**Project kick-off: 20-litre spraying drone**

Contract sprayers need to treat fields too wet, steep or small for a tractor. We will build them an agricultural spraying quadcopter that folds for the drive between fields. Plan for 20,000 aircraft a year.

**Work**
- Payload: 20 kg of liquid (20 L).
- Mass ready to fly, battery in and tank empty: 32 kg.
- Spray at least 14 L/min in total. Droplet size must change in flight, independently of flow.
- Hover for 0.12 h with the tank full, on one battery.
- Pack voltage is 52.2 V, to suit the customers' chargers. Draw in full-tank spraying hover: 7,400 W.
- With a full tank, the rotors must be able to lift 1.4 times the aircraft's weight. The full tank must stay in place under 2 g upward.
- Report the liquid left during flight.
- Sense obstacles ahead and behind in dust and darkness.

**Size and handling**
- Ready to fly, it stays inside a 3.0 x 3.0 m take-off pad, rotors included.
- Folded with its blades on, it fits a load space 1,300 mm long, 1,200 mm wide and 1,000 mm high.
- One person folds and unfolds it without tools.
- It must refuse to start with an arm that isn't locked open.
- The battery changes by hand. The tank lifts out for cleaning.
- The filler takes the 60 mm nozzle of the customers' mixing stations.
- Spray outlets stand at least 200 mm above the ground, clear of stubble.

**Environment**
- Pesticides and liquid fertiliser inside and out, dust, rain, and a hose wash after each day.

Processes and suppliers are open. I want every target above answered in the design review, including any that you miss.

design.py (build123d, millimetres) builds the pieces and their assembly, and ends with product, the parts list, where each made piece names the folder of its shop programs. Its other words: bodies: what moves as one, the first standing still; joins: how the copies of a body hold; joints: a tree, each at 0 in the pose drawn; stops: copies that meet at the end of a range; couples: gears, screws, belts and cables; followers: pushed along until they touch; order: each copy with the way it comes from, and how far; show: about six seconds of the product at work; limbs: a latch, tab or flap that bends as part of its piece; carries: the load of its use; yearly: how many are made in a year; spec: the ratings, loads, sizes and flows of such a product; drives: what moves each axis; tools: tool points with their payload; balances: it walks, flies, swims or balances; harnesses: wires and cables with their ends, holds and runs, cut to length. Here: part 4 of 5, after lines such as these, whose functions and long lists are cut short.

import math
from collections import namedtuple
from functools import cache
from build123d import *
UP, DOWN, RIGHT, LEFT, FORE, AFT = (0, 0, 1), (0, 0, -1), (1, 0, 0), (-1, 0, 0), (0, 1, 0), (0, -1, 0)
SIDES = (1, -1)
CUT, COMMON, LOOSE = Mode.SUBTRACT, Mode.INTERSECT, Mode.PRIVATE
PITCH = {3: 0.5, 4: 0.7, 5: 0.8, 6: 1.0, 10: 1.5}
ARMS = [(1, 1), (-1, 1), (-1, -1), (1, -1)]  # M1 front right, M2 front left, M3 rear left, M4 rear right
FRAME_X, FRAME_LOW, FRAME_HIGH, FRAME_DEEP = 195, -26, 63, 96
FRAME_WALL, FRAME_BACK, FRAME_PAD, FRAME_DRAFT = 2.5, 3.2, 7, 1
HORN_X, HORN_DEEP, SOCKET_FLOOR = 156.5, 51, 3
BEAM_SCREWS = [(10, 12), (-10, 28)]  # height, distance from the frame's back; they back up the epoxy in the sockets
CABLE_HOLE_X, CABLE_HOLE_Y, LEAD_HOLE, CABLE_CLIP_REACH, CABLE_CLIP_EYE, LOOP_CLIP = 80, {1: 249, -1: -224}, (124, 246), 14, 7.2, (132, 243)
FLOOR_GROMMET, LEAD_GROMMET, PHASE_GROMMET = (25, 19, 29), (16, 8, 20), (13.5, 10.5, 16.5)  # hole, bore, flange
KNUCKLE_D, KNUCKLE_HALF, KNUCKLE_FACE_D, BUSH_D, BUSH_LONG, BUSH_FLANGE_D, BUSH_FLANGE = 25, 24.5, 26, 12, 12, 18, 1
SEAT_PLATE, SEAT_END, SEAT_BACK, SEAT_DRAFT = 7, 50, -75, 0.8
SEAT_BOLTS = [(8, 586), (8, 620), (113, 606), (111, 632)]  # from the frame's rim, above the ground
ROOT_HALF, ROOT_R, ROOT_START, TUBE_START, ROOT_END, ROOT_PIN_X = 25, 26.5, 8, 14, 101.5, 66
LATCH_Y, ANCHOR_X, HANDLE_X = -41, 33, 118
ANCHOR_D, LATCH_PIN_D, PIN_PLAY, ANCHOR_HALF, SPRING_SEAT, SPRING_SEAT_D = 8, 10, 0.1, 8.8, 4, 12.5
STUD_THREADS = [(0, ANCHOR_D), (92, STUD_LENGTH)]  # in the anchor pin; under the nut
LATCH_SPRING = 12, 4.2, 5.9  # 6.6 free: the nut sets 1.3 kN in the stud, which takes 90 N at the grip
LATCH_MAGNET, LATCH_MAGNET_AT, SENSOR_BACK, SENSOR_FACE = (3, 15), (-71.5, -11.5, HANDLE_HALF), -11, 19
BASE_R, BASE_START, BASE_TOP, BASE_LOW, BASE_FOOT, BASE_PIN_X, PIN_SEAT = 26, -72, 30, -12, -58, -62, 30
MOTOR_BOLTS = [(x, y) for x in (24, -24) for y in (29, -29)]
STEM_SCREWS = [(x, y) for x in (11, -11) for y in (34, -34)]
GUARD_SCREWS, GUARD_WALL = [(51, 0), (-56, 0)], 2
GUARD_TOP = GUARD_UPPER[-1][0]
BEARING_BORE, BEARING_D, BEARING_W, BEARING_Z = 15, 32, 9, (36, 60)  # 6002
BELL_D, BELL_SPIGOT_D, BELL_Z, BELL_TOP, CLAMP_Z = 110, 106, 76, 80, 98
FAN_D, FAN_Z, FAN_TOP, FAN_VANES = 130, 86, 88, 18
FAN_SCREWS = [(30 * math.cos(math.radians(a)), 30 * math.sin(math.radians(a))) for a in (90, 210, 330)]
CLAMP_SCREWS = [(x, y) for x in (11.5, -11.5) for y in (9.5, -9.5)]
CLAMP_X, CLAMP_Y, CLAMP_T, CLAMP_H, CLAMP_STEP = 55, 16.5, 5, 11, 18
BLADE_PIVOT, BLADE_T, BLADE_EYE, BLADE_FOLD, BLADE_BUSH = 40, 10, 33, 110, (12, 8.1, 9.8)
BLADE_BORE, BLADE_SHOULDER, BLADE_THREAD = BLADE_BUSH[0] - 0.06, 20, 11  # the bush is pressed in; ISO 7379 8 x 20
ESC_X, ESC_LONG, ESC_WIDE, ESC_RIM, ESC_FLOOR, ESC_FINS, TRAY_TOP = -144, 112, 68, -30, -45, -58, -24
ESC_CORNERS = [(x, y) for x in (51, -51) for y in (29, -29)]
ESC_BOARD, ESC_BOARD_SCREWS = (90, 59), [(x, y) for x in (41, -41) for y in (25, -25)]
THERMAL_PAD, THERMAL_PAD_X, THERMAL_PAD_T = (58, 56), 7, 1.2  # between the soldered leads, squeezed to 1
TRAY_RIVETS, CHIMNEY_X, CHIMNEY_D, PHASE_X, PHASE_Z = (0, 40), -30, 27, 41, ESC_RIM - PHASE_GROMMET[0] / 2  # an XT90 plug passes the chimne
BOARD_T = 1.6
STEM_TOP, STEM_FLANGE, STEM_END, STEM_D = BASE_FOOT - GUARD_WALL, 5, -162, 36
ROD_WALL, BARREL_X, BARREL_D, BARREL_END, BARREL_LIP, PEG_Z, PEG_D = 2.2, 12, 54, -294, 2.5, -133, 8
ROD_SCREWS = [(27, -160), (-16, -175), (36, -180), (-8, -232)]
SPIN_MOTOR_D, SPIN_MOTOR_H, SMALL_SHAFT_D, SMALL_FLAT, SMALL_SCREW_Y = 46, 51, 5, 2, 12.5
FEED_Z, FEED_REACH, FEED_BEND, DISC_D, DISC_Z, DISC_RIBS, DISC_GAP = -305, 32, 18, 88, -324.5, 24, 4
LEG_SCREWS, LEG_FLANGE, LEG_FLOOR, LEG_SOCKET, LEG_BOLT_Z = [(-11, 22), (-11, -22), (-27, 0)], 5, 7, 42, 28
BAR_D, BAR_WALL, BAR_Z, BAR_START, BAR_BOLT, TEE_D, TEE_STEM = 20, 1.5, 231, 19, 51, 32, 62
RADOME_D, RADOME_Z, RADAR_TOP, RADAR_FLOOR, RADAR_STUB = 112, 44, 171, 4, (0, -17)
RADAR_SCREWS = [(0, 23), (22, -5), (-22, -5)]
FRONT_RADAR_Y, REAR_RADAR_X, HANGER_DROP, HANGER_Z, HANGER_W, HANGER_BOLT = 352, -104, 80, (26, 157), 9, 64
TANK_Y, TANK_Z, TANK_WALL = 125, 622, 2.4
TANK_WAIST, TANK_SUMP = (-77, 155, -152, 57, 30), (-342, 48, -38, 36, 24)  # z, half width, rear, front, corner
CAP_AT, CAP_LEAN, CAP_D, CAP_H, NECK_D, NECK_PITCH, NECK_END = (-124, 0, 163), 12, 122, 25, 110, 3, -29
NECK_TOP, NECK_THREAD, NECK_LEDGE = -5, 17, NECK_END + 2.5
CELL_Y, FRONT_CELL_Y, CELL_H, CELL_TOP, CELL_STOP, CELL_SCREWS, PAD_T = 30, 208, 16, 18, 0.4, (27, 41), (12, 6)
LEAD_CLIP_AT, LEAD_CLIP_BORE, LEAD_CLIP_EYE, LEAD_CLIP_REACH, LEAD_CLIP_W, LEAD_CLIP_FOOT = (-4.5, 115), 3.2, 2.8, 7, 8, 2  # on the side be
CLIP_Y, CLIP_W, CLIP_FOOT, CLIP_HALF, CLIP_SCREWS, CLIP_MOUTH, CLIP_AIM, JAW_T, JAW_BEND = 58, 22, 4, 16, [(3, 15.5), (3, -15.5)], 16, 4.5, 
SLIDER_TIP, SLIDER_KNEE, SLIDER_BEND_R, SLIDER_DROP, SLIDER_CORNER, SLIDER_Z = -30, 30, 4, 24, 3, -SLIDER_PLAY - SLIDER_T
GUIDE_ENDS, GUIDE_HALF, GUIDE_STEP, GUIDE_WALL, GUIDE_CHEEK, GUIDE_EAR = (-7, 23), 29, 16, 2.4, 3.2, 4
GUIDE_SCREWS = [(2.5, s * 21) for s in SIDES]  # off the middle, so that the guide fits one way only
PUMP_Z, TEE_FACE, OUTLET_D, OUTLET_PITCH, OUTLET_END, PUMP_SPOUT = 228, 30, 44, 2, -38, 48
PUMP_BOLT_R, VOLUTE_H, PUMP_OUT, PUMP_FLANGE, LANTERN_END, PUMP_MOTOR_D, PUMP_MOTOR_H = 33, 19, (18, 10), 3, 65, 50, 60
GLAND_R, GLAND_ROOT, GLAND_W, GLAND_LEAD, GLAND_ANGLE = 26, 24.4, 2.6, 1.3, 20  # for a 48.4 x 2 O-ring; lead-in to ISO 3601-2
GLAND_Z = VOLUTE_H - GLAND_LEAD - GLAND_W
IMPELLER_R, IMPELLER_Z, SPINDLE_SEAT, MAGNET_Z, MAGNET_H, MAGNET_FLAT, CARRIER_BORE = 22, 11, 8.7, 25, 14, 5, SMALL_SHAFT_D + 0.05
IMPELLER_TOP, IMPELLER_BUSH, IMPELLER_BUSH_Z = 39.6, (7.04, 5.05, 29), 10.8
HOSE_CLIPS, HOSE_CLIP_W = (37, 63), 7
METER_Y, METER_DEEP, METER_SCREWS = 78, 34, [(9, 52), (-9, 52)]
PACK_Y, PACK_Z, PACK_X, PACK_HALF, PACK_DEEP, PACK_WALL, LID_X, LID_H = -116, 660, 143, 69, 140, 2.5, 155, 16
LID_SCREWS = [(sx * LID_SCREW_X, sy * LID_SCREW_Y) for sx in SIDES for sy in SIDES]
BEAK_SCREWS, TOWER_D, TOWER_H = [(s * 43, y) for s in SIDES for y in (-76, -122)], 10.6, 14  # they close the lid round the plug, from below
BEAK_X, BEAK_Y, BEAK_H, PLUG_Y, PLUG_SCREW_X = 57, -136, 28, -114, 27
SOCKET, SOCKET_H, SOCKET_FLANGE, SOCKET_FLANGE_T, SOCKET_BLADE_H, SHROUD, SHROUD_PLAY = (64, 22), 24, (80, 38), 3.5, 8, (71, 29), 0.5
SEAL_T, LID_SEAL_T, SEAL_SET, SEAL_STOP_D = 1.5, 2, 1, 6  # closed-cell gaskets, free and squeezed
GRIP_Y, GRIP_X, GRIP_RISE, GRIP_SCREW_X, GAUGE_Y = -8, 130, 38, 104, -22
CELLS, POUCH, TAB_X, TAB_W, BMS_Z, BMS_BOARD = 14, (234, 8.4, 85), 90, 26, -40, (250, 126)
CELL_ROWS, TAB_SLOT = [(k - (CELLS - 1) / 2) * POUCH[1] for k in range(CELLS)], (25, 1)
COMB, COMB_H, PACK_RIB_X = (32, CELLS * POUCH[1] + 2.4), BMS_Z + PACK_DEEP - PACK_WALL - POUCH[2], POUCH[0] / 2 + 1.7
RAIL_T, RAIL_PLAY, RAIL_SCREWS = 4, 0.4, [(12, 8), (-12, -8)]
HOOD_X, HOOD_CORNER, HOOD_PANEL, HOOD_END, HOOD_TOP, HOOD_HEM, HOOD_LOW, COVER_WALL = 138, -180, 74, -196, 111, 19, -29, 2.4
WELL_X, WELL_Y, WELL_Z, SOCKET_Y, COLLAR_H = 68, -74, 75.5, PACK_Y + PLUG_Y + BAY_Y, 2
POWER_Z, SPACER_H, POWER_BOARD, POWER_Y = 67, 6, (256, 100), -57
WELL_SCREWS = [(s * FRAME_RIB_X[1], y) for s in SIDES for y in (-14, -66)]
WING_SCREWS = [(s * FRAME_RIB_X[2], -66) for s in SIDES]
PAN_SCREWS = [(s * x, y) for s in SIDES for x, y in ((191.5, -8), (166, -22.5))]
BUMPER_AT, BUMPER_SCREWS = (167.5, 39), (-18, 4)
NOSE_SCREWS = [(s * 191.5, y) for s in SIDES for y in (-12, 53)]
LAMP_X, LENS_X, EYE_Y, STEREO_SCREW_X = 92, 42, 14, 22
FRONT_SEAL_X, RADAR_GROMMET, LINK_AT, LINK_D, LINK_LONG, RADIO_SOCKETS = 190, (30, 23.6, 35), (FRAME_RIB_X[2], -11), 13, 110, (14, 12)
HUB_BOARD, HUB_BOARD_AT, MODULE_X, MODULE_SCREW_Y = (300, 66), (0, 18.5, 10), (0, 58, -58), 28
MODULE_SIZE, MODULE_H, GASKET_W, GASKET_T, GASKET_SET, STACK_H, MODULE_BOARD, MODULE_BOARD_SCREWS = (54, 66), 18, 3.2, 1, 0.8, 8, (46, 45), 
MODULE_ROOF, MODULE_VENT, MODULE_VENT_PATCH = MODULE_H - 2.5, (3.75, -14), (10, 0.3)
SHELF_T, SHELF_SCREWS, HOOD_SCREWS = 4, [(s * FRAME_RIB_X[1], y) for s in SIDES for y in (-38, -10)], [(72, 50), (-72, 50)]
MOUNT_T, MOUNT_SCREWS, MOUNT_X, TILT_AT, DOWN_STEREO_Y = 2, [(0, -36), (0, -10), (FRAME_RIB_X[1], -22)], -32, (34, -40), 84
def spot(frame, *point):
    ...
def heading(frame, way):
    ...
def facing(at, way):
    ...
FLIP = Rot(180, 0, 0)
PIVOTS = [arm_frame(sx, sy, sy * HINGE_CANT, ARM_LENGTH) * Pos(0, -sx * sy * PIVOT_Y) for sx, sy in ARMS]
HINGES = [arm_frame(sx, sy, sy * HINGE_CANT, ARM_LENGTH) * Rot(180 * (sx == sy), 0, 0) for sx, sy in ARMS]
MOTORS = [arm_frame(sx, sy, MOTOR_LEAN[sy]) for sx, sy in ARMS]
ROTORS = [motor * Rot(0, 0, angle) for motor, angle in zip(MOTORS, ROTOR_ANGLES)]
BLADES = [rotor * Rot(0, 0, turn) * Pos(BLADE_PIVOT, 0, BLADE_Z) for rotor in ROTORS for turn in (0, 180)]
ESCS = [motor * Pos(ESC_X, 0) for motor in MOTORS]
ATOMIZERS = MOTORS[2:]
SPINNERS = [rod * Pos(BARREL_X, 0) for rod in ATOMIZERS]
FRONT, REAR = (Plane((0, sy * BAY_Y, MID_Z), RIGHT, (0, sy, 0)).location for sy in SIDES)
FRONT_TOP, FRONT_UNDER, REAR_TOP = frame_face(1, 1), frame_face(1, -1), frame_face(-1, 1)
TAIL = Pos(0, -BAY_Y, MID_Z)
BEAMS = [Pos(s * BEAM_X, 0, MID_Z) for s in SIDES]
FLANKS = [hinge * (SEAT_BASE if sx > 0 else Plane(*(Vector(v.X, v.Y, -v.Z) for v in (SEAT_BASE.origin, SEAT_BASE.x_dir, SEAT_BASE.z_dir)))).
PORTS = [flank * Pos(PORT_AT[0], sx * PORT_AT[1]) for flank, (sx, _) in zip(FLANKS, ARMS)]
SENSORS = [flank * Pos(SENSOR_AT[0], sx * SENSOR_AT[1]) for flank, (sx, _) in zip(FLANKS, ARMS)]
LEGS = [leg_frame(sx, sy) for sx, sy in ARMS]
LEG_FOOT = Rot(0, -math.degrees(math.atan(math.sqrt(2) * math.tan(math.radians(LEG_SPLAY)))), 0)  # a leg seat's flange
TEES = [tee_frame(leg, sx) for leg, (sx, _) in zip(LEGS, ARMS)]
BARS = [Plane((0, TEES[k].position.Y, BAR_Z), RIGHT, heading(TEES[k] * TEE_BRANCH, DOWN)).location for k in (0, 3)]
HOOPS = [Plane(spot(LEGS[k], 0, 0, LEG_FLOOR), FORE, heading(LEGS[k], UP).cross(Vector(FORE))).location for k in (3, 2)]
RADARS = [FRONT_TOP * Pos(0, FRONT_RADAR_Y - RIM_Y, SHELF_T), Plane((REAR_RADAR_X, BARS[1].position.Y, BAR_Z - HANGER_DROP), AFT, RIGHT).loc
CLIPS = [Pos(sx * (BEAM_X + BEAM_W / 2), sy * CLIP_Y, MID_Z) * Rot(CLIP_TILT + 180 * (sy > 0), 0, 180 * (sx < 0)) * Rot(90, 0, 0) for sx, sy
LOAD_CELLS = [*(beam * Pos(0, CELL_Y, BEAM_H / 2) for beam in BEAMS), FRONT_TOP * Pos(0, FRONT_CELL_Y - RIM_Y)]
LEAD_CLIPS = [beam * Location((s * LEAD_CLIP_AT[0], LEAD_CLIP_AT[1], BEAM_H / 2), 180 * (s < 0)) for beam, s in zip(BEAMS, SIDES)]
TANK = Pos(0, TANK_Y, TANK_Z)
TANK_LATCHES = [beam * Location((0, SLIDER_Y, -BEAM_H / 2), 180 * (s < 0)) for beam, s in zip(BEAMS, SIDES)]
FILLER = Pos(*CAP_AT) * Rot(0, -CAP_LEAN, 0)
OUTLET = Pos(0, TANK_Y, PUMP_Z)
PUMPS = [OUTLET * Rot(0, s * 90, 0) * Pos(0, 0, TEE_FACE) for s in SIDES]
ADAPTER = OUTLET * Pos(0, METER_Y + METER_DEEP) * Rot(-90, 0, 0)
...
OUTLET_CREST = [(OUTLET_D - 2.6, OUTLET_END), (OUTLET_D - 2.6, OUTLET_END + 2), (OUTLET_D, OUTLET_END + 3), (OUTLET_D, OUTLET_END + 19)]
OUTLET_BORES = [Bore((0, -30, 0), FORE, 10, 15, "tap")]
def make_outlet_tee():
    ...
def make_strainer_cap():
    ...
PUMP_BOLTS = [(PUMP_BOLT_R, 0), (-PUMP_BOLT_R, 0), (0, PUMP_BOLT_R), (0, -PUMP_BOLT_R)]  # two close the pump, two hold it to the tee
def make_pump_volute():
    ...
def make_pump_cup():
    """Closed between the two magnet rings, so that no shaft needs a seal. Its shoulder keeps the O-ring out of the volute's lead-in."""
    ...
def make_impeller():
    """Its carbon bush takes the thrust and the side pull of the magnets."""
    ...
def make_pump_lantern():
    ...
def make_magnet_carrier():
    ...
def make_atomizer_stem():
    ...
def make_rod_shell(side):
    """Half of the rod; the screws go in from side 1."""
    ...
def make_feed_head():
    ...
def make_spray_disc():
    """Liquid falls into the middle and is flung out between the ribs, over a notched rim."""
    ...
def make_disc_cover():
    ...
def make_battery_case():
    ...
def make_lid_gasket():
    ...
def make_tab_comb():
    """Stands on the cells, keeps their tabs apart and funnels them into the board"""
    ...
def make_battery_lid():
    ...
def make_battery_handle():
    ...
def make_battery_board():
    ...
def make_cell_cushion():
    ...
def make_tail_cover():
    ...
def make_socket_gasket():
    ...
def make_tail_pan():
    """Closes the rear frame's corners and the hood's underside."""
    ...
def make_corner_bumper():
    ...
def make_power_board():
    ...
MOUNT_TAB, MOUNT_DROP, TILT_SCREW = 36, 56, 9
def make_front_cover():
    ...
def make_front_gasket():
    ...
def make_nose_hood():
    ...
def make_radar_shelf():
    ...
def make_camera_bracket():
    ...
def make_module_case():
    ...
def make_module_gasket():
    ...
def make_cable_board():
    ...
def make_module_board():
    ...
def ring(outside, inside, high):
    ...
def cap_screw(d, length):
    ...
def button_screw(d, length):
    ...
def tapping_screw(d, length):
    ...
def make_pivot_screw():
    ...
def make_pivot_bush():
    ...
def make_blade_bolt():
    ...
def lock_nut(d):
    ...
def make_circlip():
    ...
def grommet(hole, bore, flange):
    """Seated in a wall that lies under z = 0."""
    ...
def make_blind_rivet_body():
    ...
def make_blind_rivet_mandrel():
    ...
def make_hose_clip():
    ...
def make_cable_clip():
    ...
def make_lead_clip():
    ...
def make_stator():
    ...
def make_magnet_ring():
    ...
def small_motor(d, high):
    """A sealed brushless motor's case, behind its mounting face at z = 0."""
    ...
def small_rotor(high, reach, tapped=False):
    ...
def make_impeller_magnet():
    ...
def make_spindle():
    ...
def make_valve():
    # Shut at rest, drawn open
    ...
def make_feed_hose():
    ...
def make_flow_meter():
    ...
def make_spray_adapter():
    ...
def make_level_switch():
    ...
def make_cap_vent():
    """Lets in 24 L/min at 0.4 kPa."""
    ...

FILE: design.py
def make_filler_strainer():
    r, top = NECK_D / 2 - 5, NECK_TOP - 1
    with BuildPart() as basket:
        spun([(0, top - 87), (36, top - 87), (r - 3, NECK_LEDGE), (r, NECK_LEDGE), (r, top), (r - 1.2, top), (r - 1.2, NECK_LEDGE + 1.5), (r - 3.6, NECK_LEDGE + 1.5), (35.5, top - 86.5), (0, top - 86.5)])
    return basket.part


def make_outlet_strainer():
    """Stands between the cap and the tank's floor, so that nothing passes it by."""
    foot, top = OUTLET_END - 6, TANK_Z + TANK_SUMP[0] - PUMP_Z
    with BuildPart() as strainer:
        post((0, 0, foot), 32.1, top - foot)
        post((0, 0, foot), 29.5, top - foot, mode=CUT)
        pad(centred(20, 56, 3), -20, 20, on=Plane.YZ, mode=CUT)  # windows, drawn without their mesh
    return strainer.part

def make_load_cell():
    """Beyond its rating the heel under its free end lands on the frame."""
    with BuildPart() as cell:
        pad([(-11, CELL_STOP), (1, CELL_STOP), (1, 2), (20, 2), (20, 0), (48, 0), (48, CELL_H), (11, CELL_H), (11, CELL_TOP), (-11, CELL_TOP)], -6.5, 6.5, on=Plane.YZ)
        pad(centred(16, 8, 3.9, 10, 8.5), -7, 7, on=Plane.YZ, mode=CUT)
        for y in CELL_SCREWS:
            post((0, y, 0), 4.3, CELL_H, mode=CUT)
    return cell.part


def make_latch_sensor():
    with BuildPart() as sensor:
        post((0, 0, SENSOR_BACK), 5, SENSOR_FACE - SENSOR_BACK)
    return sensor.part


def make_latch_magnet():
    """Its south pole looks into the grip's notch."""
    with BuildPart() as magnet:
        post((0, 0, 0), *LATCH_MAGNET)
    return magnet.part


def make_vent_patch():
    with BuildPart() as patch:
        post((0, 0, 0), *MODULE_VENT_PATCH)
    return patch.part


def make_radar_array():
    with BuildPart() as radar:
        post((0, 0, RADAR_FLOOR), 61, 24)
        pad(centred(84, 24, 4), RADAR_FLOOR + 24, RADAR_TOP - 10)
        post((*RADAR_STUB, RADAR_FLOOR), 24, 26, way=DOWN)
        for x, y in RADAR_SCREWS:
            post((x, y, RADAR_FLOOR), 4, 12, mode=CUT)
    return radar.part


def make_antenna():
    with BuildPart() as antenna:
        spun([(0, -7), (3, -7), (3, 0), (14, 0), (13.5, 62, 4), (0, 62)])
    return antenna.part


def make_link_antenna():
    with BuildPart() as antenna:
        spun([(0, -FRAME_PAD), (3, -FRAME_PAD), (3, 0), (LINK_D / 2, 0), (LINK_D / 2, 25), (LINK_D / 2 - 2, LINK_LONG, 3), (0, LINK_LONG)])
    return antenna.part


def make_pouch_cell():
    with BuildPart() as cell:
        pad(centred(*POUCH[:2]), 0, POUCH[2])
        fillet(cell.edges().filter_by(Axis.Y), 2)
        for s in SIDES:
            for wide, through in ((TAB_W, 0), (TAB_SLOT[0] - 1, BOARD_T + 1)):  # a tab and its tongue
                pad(centred(wide, 0.6, 0, s * TAB_X), POUCH[2], BMS_Z + PACK_DEEP - PACK_WALL + through)
    return cell.part


def make_battery_socket():
    with BuildPart() as socket:
        pad(centred(*SOCKET, 3), 0, SOCKET_H)
        chamfer(socket.edges().group_by(Axis.Z)[-1], 2)
        pad(centred(*SOCKET_FLANGE, 4), 0, SOCKET_FLANGE_T)
        for k in range(8):
            pad(centred(1, 14, 0, 5.5 * (k - 3.5)), SOCKET_H, SOCKET_H + SOCKET_BLADE_H)  # blades
    return socket.part


def make_battery_plug():
    """Its shroud is 7 over the socket before the blades meet their sprung contacts."""
    face, mouth, top = spot(LID.inverse() * INLET, 0, 0, SOCKET_H + 0.5).Z, -3 - SEAL_SET, BEAK_H - PACK_WALL
    bore = [size + 2 * SHROUD_PLAY for size in SOCKET]
    with BuildPart() as plug:
        pad(centred(*SHROUD, 4), mouth, top)
        pad(centred(*bore, 3), mouth, face, mode=CUT)
        pad(centred(bore[0] + 3, bore[1] + 3, 4.5), mouth, mouth + 2, 45, mode=CUT)
        for k in range(8):
            pad(centred(2.4, 16, 0, 5.5 * (k - 3.5)), face, face + SOCKET_BLADE_H + 1, mode=CUT)
        for s in SIDES:
            post((s * PLUG_SCREW_X, 0, top), 3, 8, way=DOWN, mode=CUT)
    return plug.part


def make_charge_gauge():
    with BuildPart() as gauge:
        pad(centred(78, 22, 3), 0, 2)
        for k in range(-2, 3):
            pad(centred(9, 9, 2, 13 * k), 2, 2.8)
    return gauge.part


def make_stack_connector():
    return plate((22, 5), thick=STACK_H / 2)


def make_radio_module():
    with BuildPart() as module:
        pad(centred(*MODULE_SIZE, 4), 0, MODULE_H)
        pad(centred(26, 9), 0, STACK_H / 2 - GASKET_SET, mode=CUT)
        for s in SIDES:
            post((0, s * MODULE_SCREW_Y, 0), 3.4, MODULE_H, mode=CUT)
            for row in SIDES:
                post((s * RADIO_SOCKETS[0], row * RADIO_SOCKETS[1], MODULE_H), 6.3, 6)  # SMA sockets: two for the satellites, two for the link
    return module.part


def make_stereo_camera():
    with BuildPart() as camera:
        pad(centred(108, 24, 5), 0, -20)
        for s in SIDES:
            post((s * LENS_X, 0, 0), 14, 4)
            post((s * STEREO_SCREW_X, 0, 0), 3, 20, way=DOWN, mode=CUT)
    return camera.part


def make_lamp():
    with BuildPart() as lamp:
        spun([(0, -22), (14, -22), (18, -4), (18, 0), (15, 0), (15, 4, 2), (0, 4)])
    return lamp.part


def make_tilt_stator():
    with BuildPart() as motor:
        spun([(0, 0), (14, 0), (14, 8), (12, 8), (12, 14), (0, 14)])
        for s in SIDES:
            post((0, s * TILT_SCREW, 0), 3, 6, mode=CUT)
    return motor.part


def make_tilt_rotor():
    with BuildPart() as bell:
        spun([(12.1, 8.1), (14, 8.1), (14, 19), (0, 19), (0, 14.1), (12.1, 14.1)])
        for s in SIDES:
            post((s * TILT_SCREW, 0, 14.5), 3, 5, mode=CUT)
    return bell.part


def make_pilot_camera():
    with BuildPart() as camera:
        pad(centred(28, 30, 5), 19, 45.5)
        post((0, 15, 32), 16, 10, way=FORE)
        for s in SIDES:
            post((s * TILT_SCREW, 0, 19), 3.3, 30, mode=CUT)
    return camera.part


def o_ring(bore, cord):
    with BuildPart() as seal:
        Torus((bore + cord) / 2, cord / 2)
    return seal.part


# Assembly

def copies(piece, frames, spots=(Location(),)):
    return [frame * place * piece for frame in frames for place in spots]


def above(points, z):
    return [Pos(x, y, z) for x, y in points]


def below(points, z):
    return [Pos(x, y, z) * FLIP for x, y in points]


def pair(x, y):
    return [(x, y), (-x, -y)]


if __name__ == "__main__":
    m3x6, m3x8, m3x14, m4x8, m4x10, m5x10 = (button_screw(*size) for size in ((3, 6), (3, 8), (3, 14), (4, 8), (4, 10), (5, 10)))
    m3x30, m4x40, m4_nut, plastic_screw = cap_screw(3, 30), cap_screw(4, 40), lock_nut(4), tapping_screw(2.9, 13)
    module_board, rivets = make_module_board(), below([(x, 0) for x in TRAY_RIVETS], TRAY_TOP - 2)
    hangers = [RADARS[1] * Pos(0, 0, z) for z in HANGER_Z]
    hangers[1] *= Pos(0, 0, HANGER_W) * Rot(0, 180, 0)
    assembly = Compound(children=[
        REAR * make_rear_frame(),  # Rear frame-1
        FRONT * make_front_frame(),  # Front frame-1
        BEAMS[0] * make_side_beam(1),  # Right side beam-1
        BEAMS[1] * make_side_beam(-1),  # Left side beam-1
        *copies(m4x10, [FRONT, REAR], [facing((s * (HORN_X - (HORN_DEEP - z + 3) * math.tan(math.radians(FRAME_DRAFT))), y, -z), (-s, 0, 0)) for s in SIDES for y, z in BEAM_SCREWS]),  # Beam screw
        *copies(make_hinge_seat(1), HINGES[::3]),  # Right hinge seat
        *copies(make_hinge_seat(-1), HINGES[1:3]),  # Left hinge seat
        *copies(cap_screw(6, 14), [flank * Pos(a, sx * b, SEAT_PLATE) for flank, (sx, _) in zip(FLANKS, ARMS) for a, b in SEAT_BOLTS]),  # Seat bolt
        *copies(make_cable_seal(), PORTS),  # Cable grommet
        *copies(grommet(*FLOOR_GROMMET), FLOOR_HOLES),  # Floor grommet
        *copies(grommet(*LEAD_GROMMET), LEAD_HOLES),  # Lead grommet
        *copies(make_latch_sensor(), SENSORS),  # Latch sensor
        *copies(lock_nut(5), SENSORS, below([(0, 0)], -FRAME_PAD)),  # Sensor lock nut
        *copies(make_arm_clip(), CLIPS),  # Arm clip
        *copies(m4x8, CLIPS, [facing((CLIP_FOOT - 0.1, *at), RIGHT) for at in CLIP_SCREWS]),  # Clip screw
        *copies(make_cable_clip(), CABLE_CLIPS),  # Cable clip
        *copies(m4x8, CABLE_CLIPS, [Pos(CABLE_CLIP_REACH, 0, 2.6)]),  # Cable clip screw
        *copies(make_battery_rail(), RAILS),  # Battery guide
        *copies(m4x8, RAILS, above(RAIL_SCREWS, RAIL_T)),  # Guide screw
        *copies(make_load_cell(), LOAD_CELLS),  # Load sensor
        *copies(button_screw(4, 20), LOAD_CELLS, [Pos(0, y, CELL_H) for y in CELL_SCREWS]),  # Load sensor screw
        *copies(make_lead_clip(), LEAD_CLIPS),  # Lead clip
        *copies(m3x6, LEAD_CLIPS, [Pos(LEAD_CLIP_REACH, 0, LEAD_CLIP_FOOT)]),  # Lead clip screw
        *copies(make_weighing_pad(PAD_T[0]), LOAD_CELLS[:2], [Pos(0, 0, CELL_TOP)]),  # Side weighing pad
        LOAD_CELLS[2] * Pos(0, 0, CELL_TOP) * make_weighing_pad(PAD_T[1]),  # Front weighing pad-1
        *copies(make_tank_latch_guide(), TANK_LATCHES),  # Tank latch guide
        *copies(make_tank_latch(), TANK_LATCHES, [Pos(0, 0, SLIDER_Z)]),  # Tank latch
        *copies(m4x8, TANK_LATCHES, below(GUIDE_SCREWS, -GUIDE_EAR)),  # Tank latch screw

        *copies(make_arm_root(), HINGES),  # Arm root
        *copies(make_sleeve_bolt(), PIVOTS),  # Sleeve bolt
        *copies(make_pivot_screw(), PIVOTS, below([(0, 0)], SLEEVE_END)),  # Pivot screw
        *copies(make_pivot_bush(), PIVOTS, [Pos(0, 0, KNUCKLE_HALF), Pos(0, 0, -KNUCKLE_HALF) * FLIP]),  # Pivot bush
        *copies(make_wear_shoe(), HINGES, [Pos(*SHOE_AT)]),  # Wear shoe
        *copies(make_anchor_pin(), HINGES, [Pos(ANCHOR_X, LATCH_Y)]),  # Anchor pin
        *copies(make_latch_pin(), HINGES, [Pos(HANDLE_X, LATCH_Y)]),  # Latch pin
        *copies(make_latch_stud(), HINGES, [facing((ANCHOR_X - ANCHOR_D / 2, LATCH_Y, 0), RIGHT)]),  # Latch stud
        *copies(ring(*LATCH_SPRING), HINGES, [facing((HANDLE_X + SPRING_SEAT, LATCH_Y, 0), RIGHT)]),  # Latch spring
        *copies(m4_nut, HINGES, [facing((HANDLE_X + SPRING_SEAT + LATCH_SPRING[2], LATCH_Y, 0), RIGHT)]),  # Latch nut
        *copies(make_latch_handle(), HINGES, [Pos(HANDLE_X, LATCH_Y)]),  # Latch handle
        *copies(make_latch_magnet(), HINGES, [Pos(HANDLE_X, LATCH_Y) * facing(LATCH_MAGNET_AT, DOWN)]),  # Latch magnet
        MOTORS[0] * make_arm_tube(0),  # Arm tube M1-1
        MOTORS[1] * make_arm_tube(1),  # Arm tube M2-1
        MOTORS[2] * make_arm_tube(2),  # Arm tube M3-1
        MOTORS[3] * make_arm_tube(3),  # Arm tube M4-1
        *copies(m5x10, HINGES, [facing((ROOT_PIN_X, -PIN_SEAT, 0), AFT)]),  # Root screw
        *copies(make_motor_base(), MOTORS),  # Motor base
        *copies(m5x10, MOTORS, [facing((BASE_PIN_X, s * PIN_SEAT, 0), (0, s, 0)) for s in SIDES]),  # Base screw
        *copies(make_upper_guard(), MOTORS),  # Upper guard
        *copies(make_lower_guard(), MOTORS),  # Lower guard
        *copies(m3x8, MOTORS, above(GUARD_SCREWS, GUARD_TOP)),  # Upper guard screw
        *copies(m3x8, MOTORS[:2], below(STEM_SCREWS, STEM_TOP)),  # Lower guard screw

        *copies(make_stator_hub(), MOTORS),  # Stator hub
        *copies(cap_screw(5, 50), MOTORS, below(MOTOR_BOLTS, BASE_LOW)),  # Motor bolt
        *copies(make_stator(), MOTORS),  # Motor stator
        *copies(ring(BEARING_D, 20.5, BEARING_W), MOTORS, [Pos(0, 0, z) for z in BEARING_Z]),  # Bearing outer ring
        *copies(ring(20.4, BEARING_BORE, BEARING_W), ROTORS, [Pos(0, 0, z) for z in BEARING_Z]),  # Bearing inner ring
        *copies(make_bearing_spacer(), MOTORS, [Pos(0, 0, BEARING_Z[0] + BEARING_W)]),  # Bearing spacer
        *copies(make_bearing_cap(), MOTORS),  # Hub cap
        *copies(make_rotor_bell(), ROTORS),  # Motor bell
        *copies(make_magnet_ring(), ROTORS),  # Motor magnet ring
        *copies(make_rotor_shaft(), ROTORS),  # Motor shaft
        *copies(make_circlip(), ROTORS, [Pos(0, 0, BEARING_Z[0] - 1.05)]),  # Circlip
        *copies(make_fan_cover(), ROTORS),  # Cooling cover
        *copies(m3x14, ROTORS, above(FAN_SCREWS, FAN_TOP)),  # Cooling cover screw
        *copies(make_blade_clamp(), ROTORS, [Pos(0, 0, CLAMP_Z), Pos(0, 0, CLAMP_Z + 2 * CLAMP_H) * FLIP]),  # Propeller clamp
        *copies(button_screw(4, 35), ROTORS, above(CLAMP_SCREWS, CLAMP_Z + 2 * CLAMP_H)),  # Clamp screw
        *copies(make_blade(1), BLADES[0:2] + BLADES[4:6]),  # Propeller blade CCW
        *copies(make_blade(-1), BLADES[2:4] + BLADES[6:8]),  # Propeller blade CW
        *copies(make_blade_spar(1), BLADES[0:2] + BLADES[4:6]),  # Blade spar CCW
        *copies(make_blade_spar(-1), BLADES[2:4] + BLADES[6:8]),  # Blade spar CW
        *copies(ring(*BLADE_BUSH), BLADES, [Pos(0, 0, -BLADE_BUSH[2] / 2)]),  # Blade bush
        *copies(ring(26, 8.2, 1), BLADES, [Pos(0, 0, BLADE_T / 2), Pos(0, 0, -BLADE_T / 2 - 1)]),  # Friction washer
        *copies(make_blade_bolt(), BLADES, [Pos(0, 0, CLAMP_H)]),  # Blade bolt
        *copies(lock_nut(6), BLADES, below([(0, 0)], -CLAMP_H)),  # Blade nut

        *copies(make_controller_tray(), ESCS),  # Controller tray
        *copies(make_blind_rivet_body(), ESCS, rivets),  # Tray rivet
        *copies(make_blind_rivet_mandrel(), ESCS, rivets),  # Tray rivet mandrel
        *copies(make_controller_case(), ESCS),  # Controller case
        *copies(grommet(*PHASE_GROMMET), ESCS, [facing((ESC_LONG / 2 - 0.2, 0, PHASE_Z), RIGHT)]),  # Phase grommet
        *copies(make_thermal_pad(), ESCS, [Pos(THERMAL_PAD_X, 0, ESC_FLOOR)]),  # Thermal pad
        *copies(make_controller_board(), ESCS, [Pos(0, 0, ESC_FLOOR + 1)]),  # Speed controller board
        *copies(m3x6, ESCS, above(ESC_BOARD_SCREWS, ESC_FLOOR + 1 + BOARD_T)),  # Controller board screw
        *copies(tapping_screw(2.9, 25), ESCS, below(ESC_CORNERS, ESC_FLOOR - 3)),  # Controller case screw

        *copies(make_atomizer_stem(), ATOMIZERS),  # Atomizer stem
        *copies(cap_screw(3, 16), ATOMIZERS, below(STEM_SCREWS, STEM_TOP - STEM_FLANGE)),  # Stem screw
        *copies(make_rod_shell(-1), ATOMIZERS),  # Rod shell
        *copies(make_rod_shell(1), ATOMIZERS),  # Rod cover
        *copies(plastic_screw, ATOMIZERS, [facing((x, 3, z), FORE) for x, z in ROD_SCREWS]),  # Rod screw
        *copies(make_valve(), ATOMIZERS),  # Solenoid valve
        *copies(small_motor(SPIN_MOTOR_D, SPIN_MOTOR_H), SPINNERS, [Location((0, 0, BARREL_END + BARREL_LIP), 90)]),  # Atomizer motor
        *copies(small_rotor(SPIN_MOTOR_H, BARREL_END + BARREL_LIP - DISC_Z, True), SPINNERS, [Pos(0, 0, BARREL_END + BARREL_LIP)]),  # Atomizer motor shaft
        *copies(make_feed_head(), SPINNERS),  # Feed head
        *copies(button_screw(3, 10), SPINNERS, below(pair(SMALL_SCREW_Y, 0), BARREL_END - 3)),  # Feed head screw
        *copies(make_feed_hose(), ATOMIZERS),  # Feed hose
        *copies(make_spray_disc(), SPINNERS),  # Spray disc
        *copies(make_disc_cover(), SPINNERS, [Pos(0, 0, DISC_Z + DISC_GAP)]),  # Upper spray disc
        *copies(m3x8, SPINNERS, below([(0, 0)], DISC_Z - 2.5)),  # Disc screw

        *copies(make_leg_seat(), LEGS),  # Landing seat
        *copies(cap_screw(5, 12), [leg * LEG_FOOT for leg in LEGS], above(LEG_SCREWS, LEG_FLANGE)),  # Landing seat screw
        HOOPS[0] * make_landing_hoop(1),  # Right landing hoop-1
        HOOPS[1] * make_landing_hoop(-1),  # Left landing hoop-1
        *copies(m4x40, LEGS, [facing((0, 16.5, LEG_BOLT_Z), FORE)]),  # Hoop bolt
        *copies(m4_nut, LEGS, [facing((0, -16.5, LEG_BOLT_Z), AFT)]),  # Hoop nut
        *copies(make_skid_tail(), HEELS),  # Skid tail
        *copies(make_crossbar_tee(), TEES),  # Crossbar tee
        *copies(m4x40, TEES, [facing((0, TEE_D / 2, 0), FORE)]),  # Tee bolt
        *copies(m4_nut, TEES, [facing((0, -TEE_D / 2, 0), AFT)]),  # Tee nut
        *copies(make_crossbar(), BARS),  # Crossbar
        *copies(button_screw(4, 30), BARS, [facing((b.at[0], -BAR_D / 2, 0), AFT) for b in BAR_BORES]),  # Crossbar bolt
        *copies(m4_nut, BARS, [facing(b.at, FORE) for b in BAR_BORES]),  # Crossbar nut

        *copies(make_radar_base(), RADARS),  # Radar base
        *copies(make_radar_array(), RADARS),  # Radar array
        *copies(make_radome(), RADARS),  # Radome
        *copies(button_screw(4, 14), [RADARS[0] * Pos(0, 0, -SHELF_T), RADARS[1]], below(RADAR_SCREWS, 0)),  # Radar screw
        *copies(make_radar_hanger(), hangers),  # Radar hanger
        *copies(cap_screw(3, 20), hangers, [facing((-5.97, -HANGER_BOLT, HANGER_W / 2), LEFT)]),  # Hanger bolt
        *copies(lock_nut(3), hangers, [facing((5.98, -HANGER_BOLT, HANGER_W / 2), RIGHT)]),  # Hanger nut

        TANK * make_tank(),  # Tank-1
        TANK * FILLER * make_filler_neck(),  # Filler neck-1
        TANK * FILLER * make_filler_strainer(),  # Filler strainer-1
        TANK * FILLER * make_filler_cap(),  # Filler cap-1
        TANK * FILLER * Pos(0, 0, -5.4) * ring(NECK_D - NECK_PITCH + 0.8, 99, 2),  # Filler cap seal-1
        TANK * FILLER * make_cap_vent(),  # Cap vent-1
        OUTLET * make_outlet_tee(),  # Outlet tee-1
        OUTLET * make_strainer_cap(),  # Strainer cap-1
        OUTLET * Pos(0, 0, OUTLET_END - 1.6) * ring(OUTLET_D - OUTLET_PITCH - 0.5, 35, 2),  # Strainer cap seal-1
        OUTLET * make_outlet_strainer(),  # Outlet strainer-1
        OUTLET * facing(OUTLET_BORES[0].at, AFT) * ring(15, 10, 1.5),  # Level sensor seal-1
        OUTLET * facing(OUTLET_BORES[0].at, AFT) * Pos(0, 0, 1.2) * make_level_switch(),  # Level sensor-1
        *copies(make_pump_volute(), PUMPS),  # Pump volute
        *copies(o_ring(22, 2), PUMPS, [Pos(0, 0, -0.8)]),  # Inlet O-ring
        *copies(o_ring(48.4, 2), PUMPS, [Pos(0, 0, GLAND_Z + GLAND_W / 2)]),  # Pump O-ring
        *copies(make_pump_cup(), PUMPS),  # Pump cup
        *copies(make_spindle(), PUMPS),  # Pump spindle
        *copies(make_impeller(), PUMPS),  # Impeller
        *copies(ring(*IMPELLER_BUSH), PUMPS, [Pos(0, 0, IMPELLER_BUSH_Z)]),  # Impeller bush
        *copies(make_impeller_magnet(), PUMPS, [Pos(0, 0, MAGNET_Z)]),  # Impeller magnet
        *copies(ring(38, 28.6, MAGNET_H), PUMPS, [Pos(0, 0, MAGNET_Z)]),  # Drive magnet
        *copies(make_magnet_carrier(), PUMPS),  # Magnet carrier
        *copies(make_pump_lantern(), PUMPS),  # Pump lantern
        *copies(small_motor(PUMP_MOTOR_D, PUMP_MOTOR_H), PUMPS, [Pos(0, 0, LANTERN_END)]),  # Pump motor
        *copies(small_rotor(PUMP_MOTOR_H, 16), PUMPS, [Pos(0, 0, LANTERN_END)]),  # Pump motor shaft
        *copies(m3x8, PUMPS, below(pair(0, SMALL_SCREW_Y), LANTERN_END - 3)),  # Pump motor screw
        *copies(plastic_screw, PUMPS, above(PUMP_BOLTS[:2], VOLUTE_H + 2 * PUMP_FLANGE)),  # Pump screw
        *copies(tapping_screw(2.9, 32), PUMPS, above(PUMP_BOLTS[2:], VOLUTE_H + 2 * PUMP_FLANGE)),  # Pump mounting screw
        *copies(ring(17, 11.6, 36), PUMPS, [facing((PUMP_OUT[0], 36, PUMP_OUT[1]), FORE)]),  # Pump hose
        *copies(make_hose_clip(), PUMPS, [Plane((PUMP_OUT[0], y, PUMP_OUT[1]), RIGHT, FORE).location for y in HOSE_CLIPS]),  # Hose clip
        OUTLET * make_flow_meter(),  # Flow meter-1
        *copies(m4x10, [OUTLET], below(METER_SCREWS, -2.2)),  # Meter screw
        ADAPTER * make_spray_adapter(),  # Spray adapter-1
        *copies(cap_screw(3, 25), [ADAPTER], above(pair(24, 0), 20)),  # Adapter screw

        PACK * make_battery_case(),  # Battery case-1
        *copies(make_pouch_cell(), [PACK], [Pos(0, y, PACK_WALL - PACK_DEEP) for y in CELL_ROWS]),  # Battery cell
        *copies(make_cell_cushion(), [PACK], [Pos(0, s * CELLS * POUCH[1] / 2, POUCH[2] / 2 + PACK_WALL - PACK_DEEP) * Rot(-s * 90, 0, 0) for s in SIDES]),  # Cell cushion
        *copies(make_tab_comb(), [PACK], above(pair(TAB_X, 0), BMS_Z - COMB_H)),  # Tab comb
        PACK * Pos(0, 0, BMS_Z) * make_battery_board(),  # Battery management board-1
        PACK * make_lid_gasket(),  # Lid gasket-1
        LID * make_battery_lid(),  # Battery lid-1
        *copies(plastic_screw, [LID], above(LID_SCREWS, 3.5)),  # Lid screw
        *copies(plastic_screw, [PACK], below(BEAK_SCREWS, TOWER_H - PACK_WALL)),  # Beak screw
        LID * Pos(0, GRIP_Y, LID_H) * make_battery_handle(),  # Battery handle-1
        *copies(plastic_screw, [LID * Pos(0, GRIP_Y)], below(pair(GRIP_SCREW_X, 0), LID_H - PACK_WALL)),  # Handle screw
        LID * Pos(0, GAUGE_Y, LID_H) * make_charge_gauge(),  # Charge gauge-1

        LID * Pos(0, PLUG_Y) * make_battery_plug(),  # Battery plug-1
        *copies(m3x8, [LID * Pos(0, PLUG_Y)], above(pair(PLUG_SCREW_X, 0), BEAK_H)),  # Plug screw

        POWER * make_power_board(),  # Power board-1
        *copies(ring(6, 3.2, SPACER_H), [TAIL], above(WELL_SCREWS + WING_SCREWS, POWER_Z - SPACER_H)),  # Board spacer
        *copies(m3x14, [TAIL], above(WING_SCREWS, POWER_Z + BOARD_T)),  # Power board screw
        INLET * make_battery_socket(),  # Battery socket-1
        INLET * Pos(0, 0, SOCKET_FLANGE_T) * make_socket_gasket(),  # Socket gasket-1
        *copies(make_antenna(), ANTENNAS),  # Satellite antenna
        REAR * make_tail_pan(),  # Tail pan-1
        *copies(m3x8, [REAR], above(PAN_SCREWS, FRAME_DEEP + COVER_WALL)),  # Pan screw
        *copies(make_corner_bumper(), BUMPERS),  # Corner bumper
        *copies(plastic_screw, BUMPERS, below([(x, 0) for x in BUMPER_SCREWS], -COVER_WALL)),  # Bumper screw
        TAIL * make_tail_cover(),  # Tail cover-1
        *copies(button_screw(3, 20), [TAIL], above(WELL_SCREWS, WELL_Z)),  # Tail cover screw

        HUB * make_cable_board(),  # Cable board-1
        MODULES[0] * Pos(0, 0, STACK_H) * module_board,  # Avionics board-1
        MODULES[1] * Pos(0, 0, STACK_H) * module_board,  # Spray board-1
        *copies(make_stack_connector(), MODULES),  # Module socket
        *copies(make_stack_connector(), MODULES[:2], [Pos(0, 0, STACK_H / 2)]),  # Module plug
        *copies(make_module_gasket(), MODULES),  # Module gasket
        *copies(make_module_case(), MODULES[:2], [Pos(0, 0, GASKET_SET)]),  # Module case
        *copies(make_vent_patch(), MODULES[:2], below([MODULE_VENT], GASKET_SET + MODULE_ROOF)),  # Module vent
        MODULES[2] * Pos(0, 0, GASKET_SET) * make_radio_module(),  # Radio module-1
        *copies(m3x6, MODULES[:2], below(MODULE_BOARD_SCREWS, STACK_H)),  # Module board screw
        *copies(m3x30, MODULES, above(pair(0, MODULE_SCREW_Y), GASKET_SET + MODULE_H)),  # Module screw
        *copies(make_link_antenna(), LINKS),  # Link antenna
        FRONT * Pos(0, 0, FRAME_DEEP + SEAL_SET - SEAL_T) * make_front_gasket(),  # Front gasket-1
        NOSE * make_front_cover(),  # Front cover-1
        NOSE * STUB_HOLE * grommet(*RADAR_GROMMET),  # Radar grommet-1
        *copies(m3x8, [NOSE], above(NOSE_SCREWS, FRAME_DEEP + COVER_WALL)),  # Front cover screw
        *copies(make_lamp(), [EYES], above(pair(LAMP_X, 0), 0)),  # Lamp
        *copies(make_stereo_camera(), STEREOS),  # Stereo camera
        *copies(m3x8, [EYES * Pos(0, 0, COVER_WALL), FRONT_UNDER * Pos(0, DOWN_STEREO_Y)], above(pair(STEREO_SCREW_X, 0), 0)),  # Stereo camera screw
        FRONT_TOP * make_radar_shelf(),  # Radar shelf-1
        *copies(m4x10, [FRONT_TOP], above(SHELF_SCREWS, SHELF_T)),  # Shelf screw
        FRONT_TOP * make_nose_hood(),  # Nose hood-1
        *copies(m4x8, [FRONT_TOP], above(HOOD_SCREWS, SHELF_T + COVER_WALL)),  # Hood screw
        FRONT_UNDER * make_camera_bracket(),  # Camera bracket-1
        *copies(m4x8, [FRONT_UNDER], below(MOUNT_SCREWS, -MOUNT_T)),  # Bracket screw
        TILT * make_tilt_stator(),  # Tilt motor-1
        TILT * make_tilt_rotor(),  # Tilt motor bell-1
        *copies(m3x6, [TILT], below(pair(0, TILT_SCREW), -MOUNT_T)),  # Tilt motor screw
        TILT * make_pilot_camera(),  # Pilot camera-1
        *copies(m3x30, [TILT], above(pair(TILT_SCREW, 0), 45.5)),  # Pilot camera screw
    ])


# Pieces

BLACK, CHARCOAL, GREY, COATED, STEEL = "#1d1e21 plastic", "#4a4c55 plastic", "#9ca1a8 plastic", "#26282e paint", "stainless steel"
DIE, NYLON, TUBE = "aluminium A380", "PA6-GF30", "aluminium 6061-T6"
MADE = [
    (DIE, COATED, ["Rear frame", "Front frame", "Right hinge seat", "Left hinge seat", "Arm root", "Latch handle", "Motor base", "Stator hub", "Motor bell", "Controller case",
                   "Landing seat", "Radar base", "Module case"]),
    (TUBE, COATED, ["Right side beam", "Left side beam", "Arm tube M1", "Arm tube M2", "Arm tube M3", "Arm tube M4", "Right landing hoop", "Left landing hoop", "Crossbar", "Skid tail", "Propeller clamp"]),
    (TUBE, "aluminium", ["Bearing spacer"]),
    ("aluminium 5052-H32", COATED, ["Radar shelf", "Camera bracket"]),
    ("stainless steel 304", STEEL, ["Sleeve bolt", "Anchor pin", "Latch pin", "Latch stud", "Motor shaft", "Tank latch"]),
    ("sintered stainless steel", STEEL, ["Magnet carrier", "Wear shoe"]),
    (NYLON, BLACK, ["Arm clip", "Battery guide", "Tank latch guide", "Controller tray", "Atomizer stem", "Rod shell", "Rod cover", "Crossbar tee", "Radar hanger", "Pump lantern"]),
    (NYLON, "#343842 plastic", ["Cooling cover"]),
    (NYLON, "#444a5a plastic", ["Propeller blade CCW", "Propeller blade CW", "Blade spar CCW", "Blade spar CW"]),
    ("PP-GF30", BLACK, ["Upper guard", "Lower guard", "Feed head", "Pump volute", "Pump cup", "Impeller"]),
    ("PP", BLACK, ["Hub cap", "Strainer cap"]),
    ("PP", CHARCOAL, ["Filler cap"]),
    ("PBT-GF30", "#4d626c plastic", ["Spray disc", "Upper spray disc"]),
    ("HDPE", "#d9dce3 plastic", ["Tank", "Filler neck"]),
    ("HDPE", BLACK, ["Outlet tee"]),
    ("ASA", GREY, ["Tail cover", "Tail pan", "Front cover", "Nose hood", "Radome"]),
    ("ASA", CHARCOAL, ["Corner bumper"]),
    ("PC V0", CHARCOAL, ["Battery case", "Battery lid", "Battery handle", "Tab comb"]),
    ("rubber EPDM", "black rubber", ["Cable grommet", "Side weighing pad", "Front weighing pad"]),
    ("rubber FKM", "black rubber", ["Module gasket"]),
    ("silicone", "grey rubber", ["Thermal pad"]),
    ("foam", "black rubber", ["Cell cushion", "Lid gasket", "Socket gasket", "Front gasket"]),
    ("FR4", "green", ["Speed controller board", "Power board", "Cable board", "Avionics board", "Spray board", "Battery management board"]),
]
STANDARD = {
    "ISO7380 M3x6": ["Controller board screw", "Module board screw", "Tilt motor screw", "Lead clip screw"],
    "ISO7380 M3x8": ["Upper guard screw", "Lower guard screw", "Disc screw", "Pump motor screw", "Plug screw", "Pan screw", "Front cover screw", "Stereo camera screw"],
    "ISO7380 M3x10": ["Feed head screw"], "ISO7380 M3x14": ["Cooling cover screw", "Power board screw"], "ISO7380 M3x20": ["Tail cover screw"],
    "ISO7380 M4x8": ["Clip screw", "Guide screw", "Hood screw", "Bracket screw", "Cable clip screw", "Tank latch screw"], "ISO7380 M4x10": ["Beam screw", "Meter screw", "Shelf screw"], "ISO7380 M4x14": ["Radar screw"],
    "ISO7380 M4x20": ["Load sensor screw"], "ISO7380 M4x30": ["Crossbar bolt"], "ISO7380 M4x35": ["Clamp screw"], "ISO7380 M5x10": ["Root screw", "Base screw"],
    "ISO4762 M3x16": ["Stem screw"], "ISO4762 M3x20": ["Hanger bolt"], "ISO4762 M3x25": ["Adapter screw"], "ISO4762 M3x30": ["Module screw", "Pilot camera screw"],
    "ISO4762 M4x40": ["Hoop bolt", "Tee bolt"], "ISO4762 M5x12": ["Landing seat screw"], "ISO4762 M5x50": ["Motor bolt"], "ISO4762 M6x14": ["Seat bolt"],
    "ISO10511 M3": ["Hanger nut"], "ISO10511 M4": ["Hoop nut", "Tee nut", "Crossbar nut", "Latch nut"], "ISO7040 M6": ["Blade nut"], "ISO4035 M5": ["Sensor lock nut"],
    "TAPPING 2.9x13": ["Rod screw", "Pump screw", "Lid screw", "Beak screw", "Handle screw", "Bumper screw"], "TAPPING 2.9x25": ["Controller case screw"], "TAPPING 2.9x32": ["Pump mounting screw"],
    "BEARING 6002": ["Bearing outer ring", "Bearing inner ring"], "ORING 22x2": ["Inlet O-ring"], "ORING 48.4x2": ["Pump O-ring"],
}
# The lock is a dry polyamide patch to DIN 267-28: a liquid one would crack the polycarbonate and ASA under the heads
LOCKED, THROUGH_BOLTS = ", nylon patch thread lock", ("Hanger bolt", "Hoop bolt", "Tee bolt", "Crossbar bolt")  # these have lock nuts instead


def unit(name, material, grams, finish=BLACK, **more):
    return {"bought": name, "material": material, "grams": grams, "finish": finish, **more}


def threads(d, starts, way, length, male=False, pitch=None):
    return [{"male": male, "d": d, "pitch": pitch or PITCH[d], "from": at, "to": Vector(at) + Vector(way) * length} for at in starts]


LIFT_MOTOR = "frameless brushless outrunner motor 10028, 59 KV, 52 V, 4600 W, sensorless"
SPIN_MOTOR = "sealed brushless motor 46 x 51 with Hall sensors and driver, 52 V, 380 W, 12000 rpm, potted leads"
PUMP_MOTOR = "sealed brushless motor 50 x 60 with Hall sensors and driver, 52 V, 140 W, 9000 rpm"
TILT_MOTOR = "brushless gimbal motor 2208 with encoder and driver, 12 V, 3 W"
RIVET = "blind rivet 4 x 10, dome, aluminium, grip 5 to 6.5"
SMALL_TAPS = threads(3, [(0, s * SMALL_SCREW_Y, 0) for s in SIDES], UP, 7)
UNITS = {
    "Motor stator": unit(LIFT_MOTOR, "copper", 690, "copper"),
    "Motor magnet ring": unit(LIFT_MOTOR, "steel", 310, COATED),
    "Circlip": unit("shaft circlip DIN 471 15 x 1, groove 14.3 x 1.1", "spring steel", 0.7, "blackened steel", flexible=True),
    "Cable clip": unit("nylon P-clip 12 mm, 10 wide, M4, black", "PA6", 1, flexible=True),
    "Lead clip": unit("nylon P-clip 3.2 mm, 8 wide, M3, black", "PA6", 0.3, flexible=True),
    "Floor grommet": unit("rubber grommet for a 25 mm hole, 25 x 19, 2.5 mm panel", "rubber EPDM", 3, "black rubber"),
    "Lead grommet": unit("rubber grommet for a 16 mm hole, 16 x 8, 2.5 mm panel", "rubber EPDM", 1.5, "black rubber"),
    "Radar grommet": unit("rubber grommet for a 30 mm hole, 30 x 23.6, 2.5 mm panel", "rubber EPDM", 4, "black rubber"),
    "Phase grommet": unit("rubber grommet for a 13.5 mm hole, 13.5 x 10.5, 2.5 mm panel", "rubber EPDM", 1, "black rubber"),
    "Tray rivet": unit(RIVET, "aluminium AlMg3.5", 0.38, "aluminium", set=True),
    "Tray rivet mandrel": unit(RIVET, "mild steel", 0.43, "zinc steel"),
    "Hose clip": unit("spring band hose clip 17 x 7, stainless", STEEL, 3, STEEL, flexible=True),
    "Blade bush": unit("knurled stainless bush for plastics 8.1 x 12 x 9.8", STEEL, 4.7, STEEL),
    "Level sensor seal": unit("flat sealing ring 10 x 15 x 1.5, FKM", "rubber FKM", 0.3, "black rubber"),
    "Board spacer": unit("aluminium spacer 3.2 x 6 x 6", "aluminium", 0.3, "aluminium"),
    "Pivot bush": unit("flanged plain bush 10 x 12 x 12, flange 18 x 1, ISO 3547, bronze with PTFE lining", "phosphor bronze", 4, "grey plastic"),
    "Pivot screw": unit("flanged button screw M6 x 12, stainless" + LOCKED, STEEL, 4, STEEL, threads=threads(6, [(0, 0, 0)], DOWN, 12, True)),
    "Latch spring": unit("disc spring pack 12 x 4.2, nine discs of 0.6 nested in threes, stainless, free length 6.6, 1300 N at 5.9", "stainless spring steel 301", 4, "blackened steel"),
    "Latch magnet": unit("neodymium rod magnet 3 x 15, N48, north end marked, epoxy coated", "neodymium", 0.8),
    "Friction washer": unit("ptfe washer 8.2 x 26 x 1", "PTFE", 1),
    "Blade bolt": unit("shoulder screw 8 x 20, M6, ISO 7379, stainless", STEEL, 15.5, STEEL, threads=threads(6, [(0, 0, -BLADE_SHOULDER)], DOWN, BLADE_THREAD, True)),
    "Latch sensor": unit("Hall sensor M5 x 30, unipolar (south pole), on at 3 mT, open collector, 12 V, with lead", STEEL, 5, STEEL, threads=threads(5, [(0, 0, SENSOR_BACK)], UP, SENSOR_FACE - SENSOR_BACK, True)),
    "Load sensor": unit("single-point strain gauge load sensor 50 kg with overload stop, 59 x 13 x 18, with lead", "aluminium", 30, COATED),
    "Solenoid valve": unit("solenoid valve 2/2, shut at rest, 12 V, 5 W, PP and FKM, potted coil and leads", "PP", 105),
    "Atomizer motor": unit(SPIN_MOTOR, "aluminium", 205, COATED, threads=SMALL_TAPS),
    "Atomizer motor shaft": unit(SPIN_MOTOR, STEEL, 80, STEEL, threads=threads(3, [(0, 0, DISC_Z - BARREL_END - BARREL_LIP)], UP, 8)),
    "Feed hose": unit("silicone elbow hose 90 degrees, 9.6 x 16", "silicone", 12, "#7fc9c0 plastic"),
    "Pump hose": unit("silicone hose 11.6 x 17, 36 long", "silicone", 5, "#7fc9c0 plastic"),
    "Pump motor": unit(PUMP_MOTOR, "aluminium", 215, COATED, threads=SMALL_TAPS),
    "Pump motor shaft": unit(PUMP_MOTOR, STEEL, 85, STEEL),
    "Pump spindle": unit("alumina pump spindle 5 x 41 with thrust collar", "ceramic", 3, "white plastic"),
    "Impeller bush": unit("carbon pump bush 5 x 7 x 29, resin impregnated", "graphite", 1),
    "Impeller magnet": unit("neodymium ring magnet 22 x 12 x 14, 6 poles, encapsulated, D-bore", "neodymium", 26),
    "Drive magnet": unit("neodymium ring magnet 38 x 28.6 x 14, 6 poles", "neodymium", 51, "chrome"),
    "Flow meter": unit("two-channel electromagnetic flow meter, 12 L/min each, 12 V", "PP", 210,
                       threads=threads(4, [(x, y, 2.2) for x, y in METER_SCREWS], UP, 6.8) + threads(3, [(s * 24, METER_Y + METER_DEEP, 0) for s in SIDES], AFT, 8)),
    "Spray adapter": unit("potted junction box IP67, five leads, 60 V 8 A, pump leads fused 4 A", "PBT", 70),
    "Level sensor": unit("optical liquid level sensor M10, 12 V, with lead", "PPSU", 6, threads=threads(10, [(0, 0, 0)], DOWN, 11, True)),
    "Filler strainer": unit("filler strainer basket 100 x 87, 50 mesh", "PP", 25),
    "Outlet strainer": unit("strainer element 32 x 96, 100 mesh", "PP", 10),
    "Filler cap seal": unit("flat sealing ring 99 x 107.8 x 2, FKM", "rubber FKM", 6, "black rubber"),
    "Strainer cap seal": unit("flat sealing ring 35 x 41.5 x 2, FKM", "rubber FKM", 2, "black rubber"),
    "Cap vent": unit("push-in tank breather 22 with duckbill valve, for a 12 mm hole, opens inward at 0.2 kPa, FKM", "rubber FKM", 3, CHARCOAL),
    "Radar array": unit("phased-array radar sensor 24 GHz, CAN, 12 V 12 W", "aluminium", 260, threads=threads(4, [(x, y, RADAR_FLOOR) for x, y in RADAR_SCREWS], UP, 12)),
    "Satellite antenna": unit("helical RTK GNSS antenna 28 x 62, M6 stud, with coax lead", "ABS", 22, threads=threads(6, [(0, 0, 0)], DOWN, 7, True)),
    "Link antenna": unit("dipole antenna 2.4 GHz 13 x 110, M6 stud, with coax lead", "TPE", 14, threads=threads(6, [(0, 0, 0)], DOWN, FRAME_PAD, True)),
    "Battery cell": unit("lithium pouch cell 3.73 V, 15.5 Ah, 11 C, 8.4 x 85 x 234, with thermistor", "lithium cell", 365, "aluminium"),
    "Battery socket": unit("blade battery connector, male, 8 blades, flanged, 60 V 300 A", "PBT", 70),
    "Battery plug": unit("blade battery connector, female, 8 ways, shrouded, 60 V 300 A", "PBT", 70, threads=threads(3, [(s * PLUG_SCREW_X, 0, BEAK_H - PACK_WALL) for s in SIDES], DOWN, 8)),
    "Charge gauge": unit("self-adhesive membrane key with four LEDs, 3.3 V", "PET", 4),
    "Module vent": unit("self-adhesive vent membrane 10 x 0.3 on a polyester carrier, IP67", "PET", 0.03, "white plastic"),
    "Module socket": unit("board-to-board receptacle 2 x 15, 1.27 pitch", "PBT", 1),
    "Module plug": unit("board-to-board header 2 x 15, 1.27 pitch", "PBT", 1),
    "Radio module": unit("dual-antenna RTK receiver and 2.4 GHz link module, 5 V 3 W", "PC", 60),
    "Lamp": unit("sealed LED spot lamp 30 mm, 12 V 6 W", "aluminium", 30, "white plastic"),
    "Stereo camera": unit("stereo depth camera module, 84 base, CAN, 12 V 2 W", "aluminium", 55, threads=threads(3, [(s * STEREO_SCREW_X, 0, 0) for s in SIDES], DOWN, 20)),
    "Tilt motor": unit(TILT_MOTOR, "aluminium", 24, COATED, threads=threads(3, [(0, s * TILT_SCREW, 0) for s in SIDES], UP, 6)),
    "Tilt motor bell": unit(TILT_MOTOR, "aluminium", 15, COATED, threads=threads(3, [(s * TILT_SCREW, 0, 19) for s in SIDES], DOWN, 4.5)),
    "Pilot camera": unit("sealed FPV camera module, 12 V 2 W", "aluminium", 35),
}
PIECES = {
    **{name: {"folder": name.lower().replace(" ", "_"), "material": material, "finish": finish} for material, finish, names in MADE for name in names},
    **{name: {"bought": size + LOCKED * (size[:7] in ("ISO7380", "ISO4762") and name not in THROUGH_BOLTS), **({"material": "rubber FKM"} if "RING " in size[:6] else {"material": STEEL, "finish": STEEL})} for size, names in STANDARD.items() for name in names},
    **UNITS}
PIECES["Latch stud"]["threads"] = [thread for low, high in STUD_THREADS for thread in threads(4, [(0, 0, low)], UP, high - low, True)]
PIECES["Anchor pin"]["threads"] = threads(4, [(-ANCHOR_D / 2, 0, 0)], RIGHT, ANCHOR_D)
PIECES["Filler neck"]["threads"] = threads(NECK_D, [(0, 0, NECK_CREST[2][1])], DOWN, NECK_THREAD - 4.5, True, NECK_PITCH)
PIECES["Filler cap"]["threads"] = threads(NECK_D, [(0, 0, -CAP_H)], UP, NECK_THREAD, False, NECK_PITCH)
PIECES["Outlet tee"]["threads"] = threads(OUTLET_D, [(0, 0, OUTLET_CREST[2][1])], UP, 12, True, OUTLET_PITCH)
PIECES["Strainer cap"]["threads"] = threads(OUTLET_D, [(0, 0, OUTLET_END + 12)], DOWN, 10, False, OUTLET_PITCH)


def of(k, *names):
    """The copies that belong to arm, pump or radar k; "Name*4" has four to each."""
    split_names = [(name.partition("*")[0], int(name.partition("*")[2] or 1)) for name in names]
    return [f"{name}-{k * count + n + 1}" for name, count in split_names for n in range(count)]


def put(names, way=UP, frame=Location(), travel=60):
    return {"put": names, "from": heading(frame, way), "travel": travel}
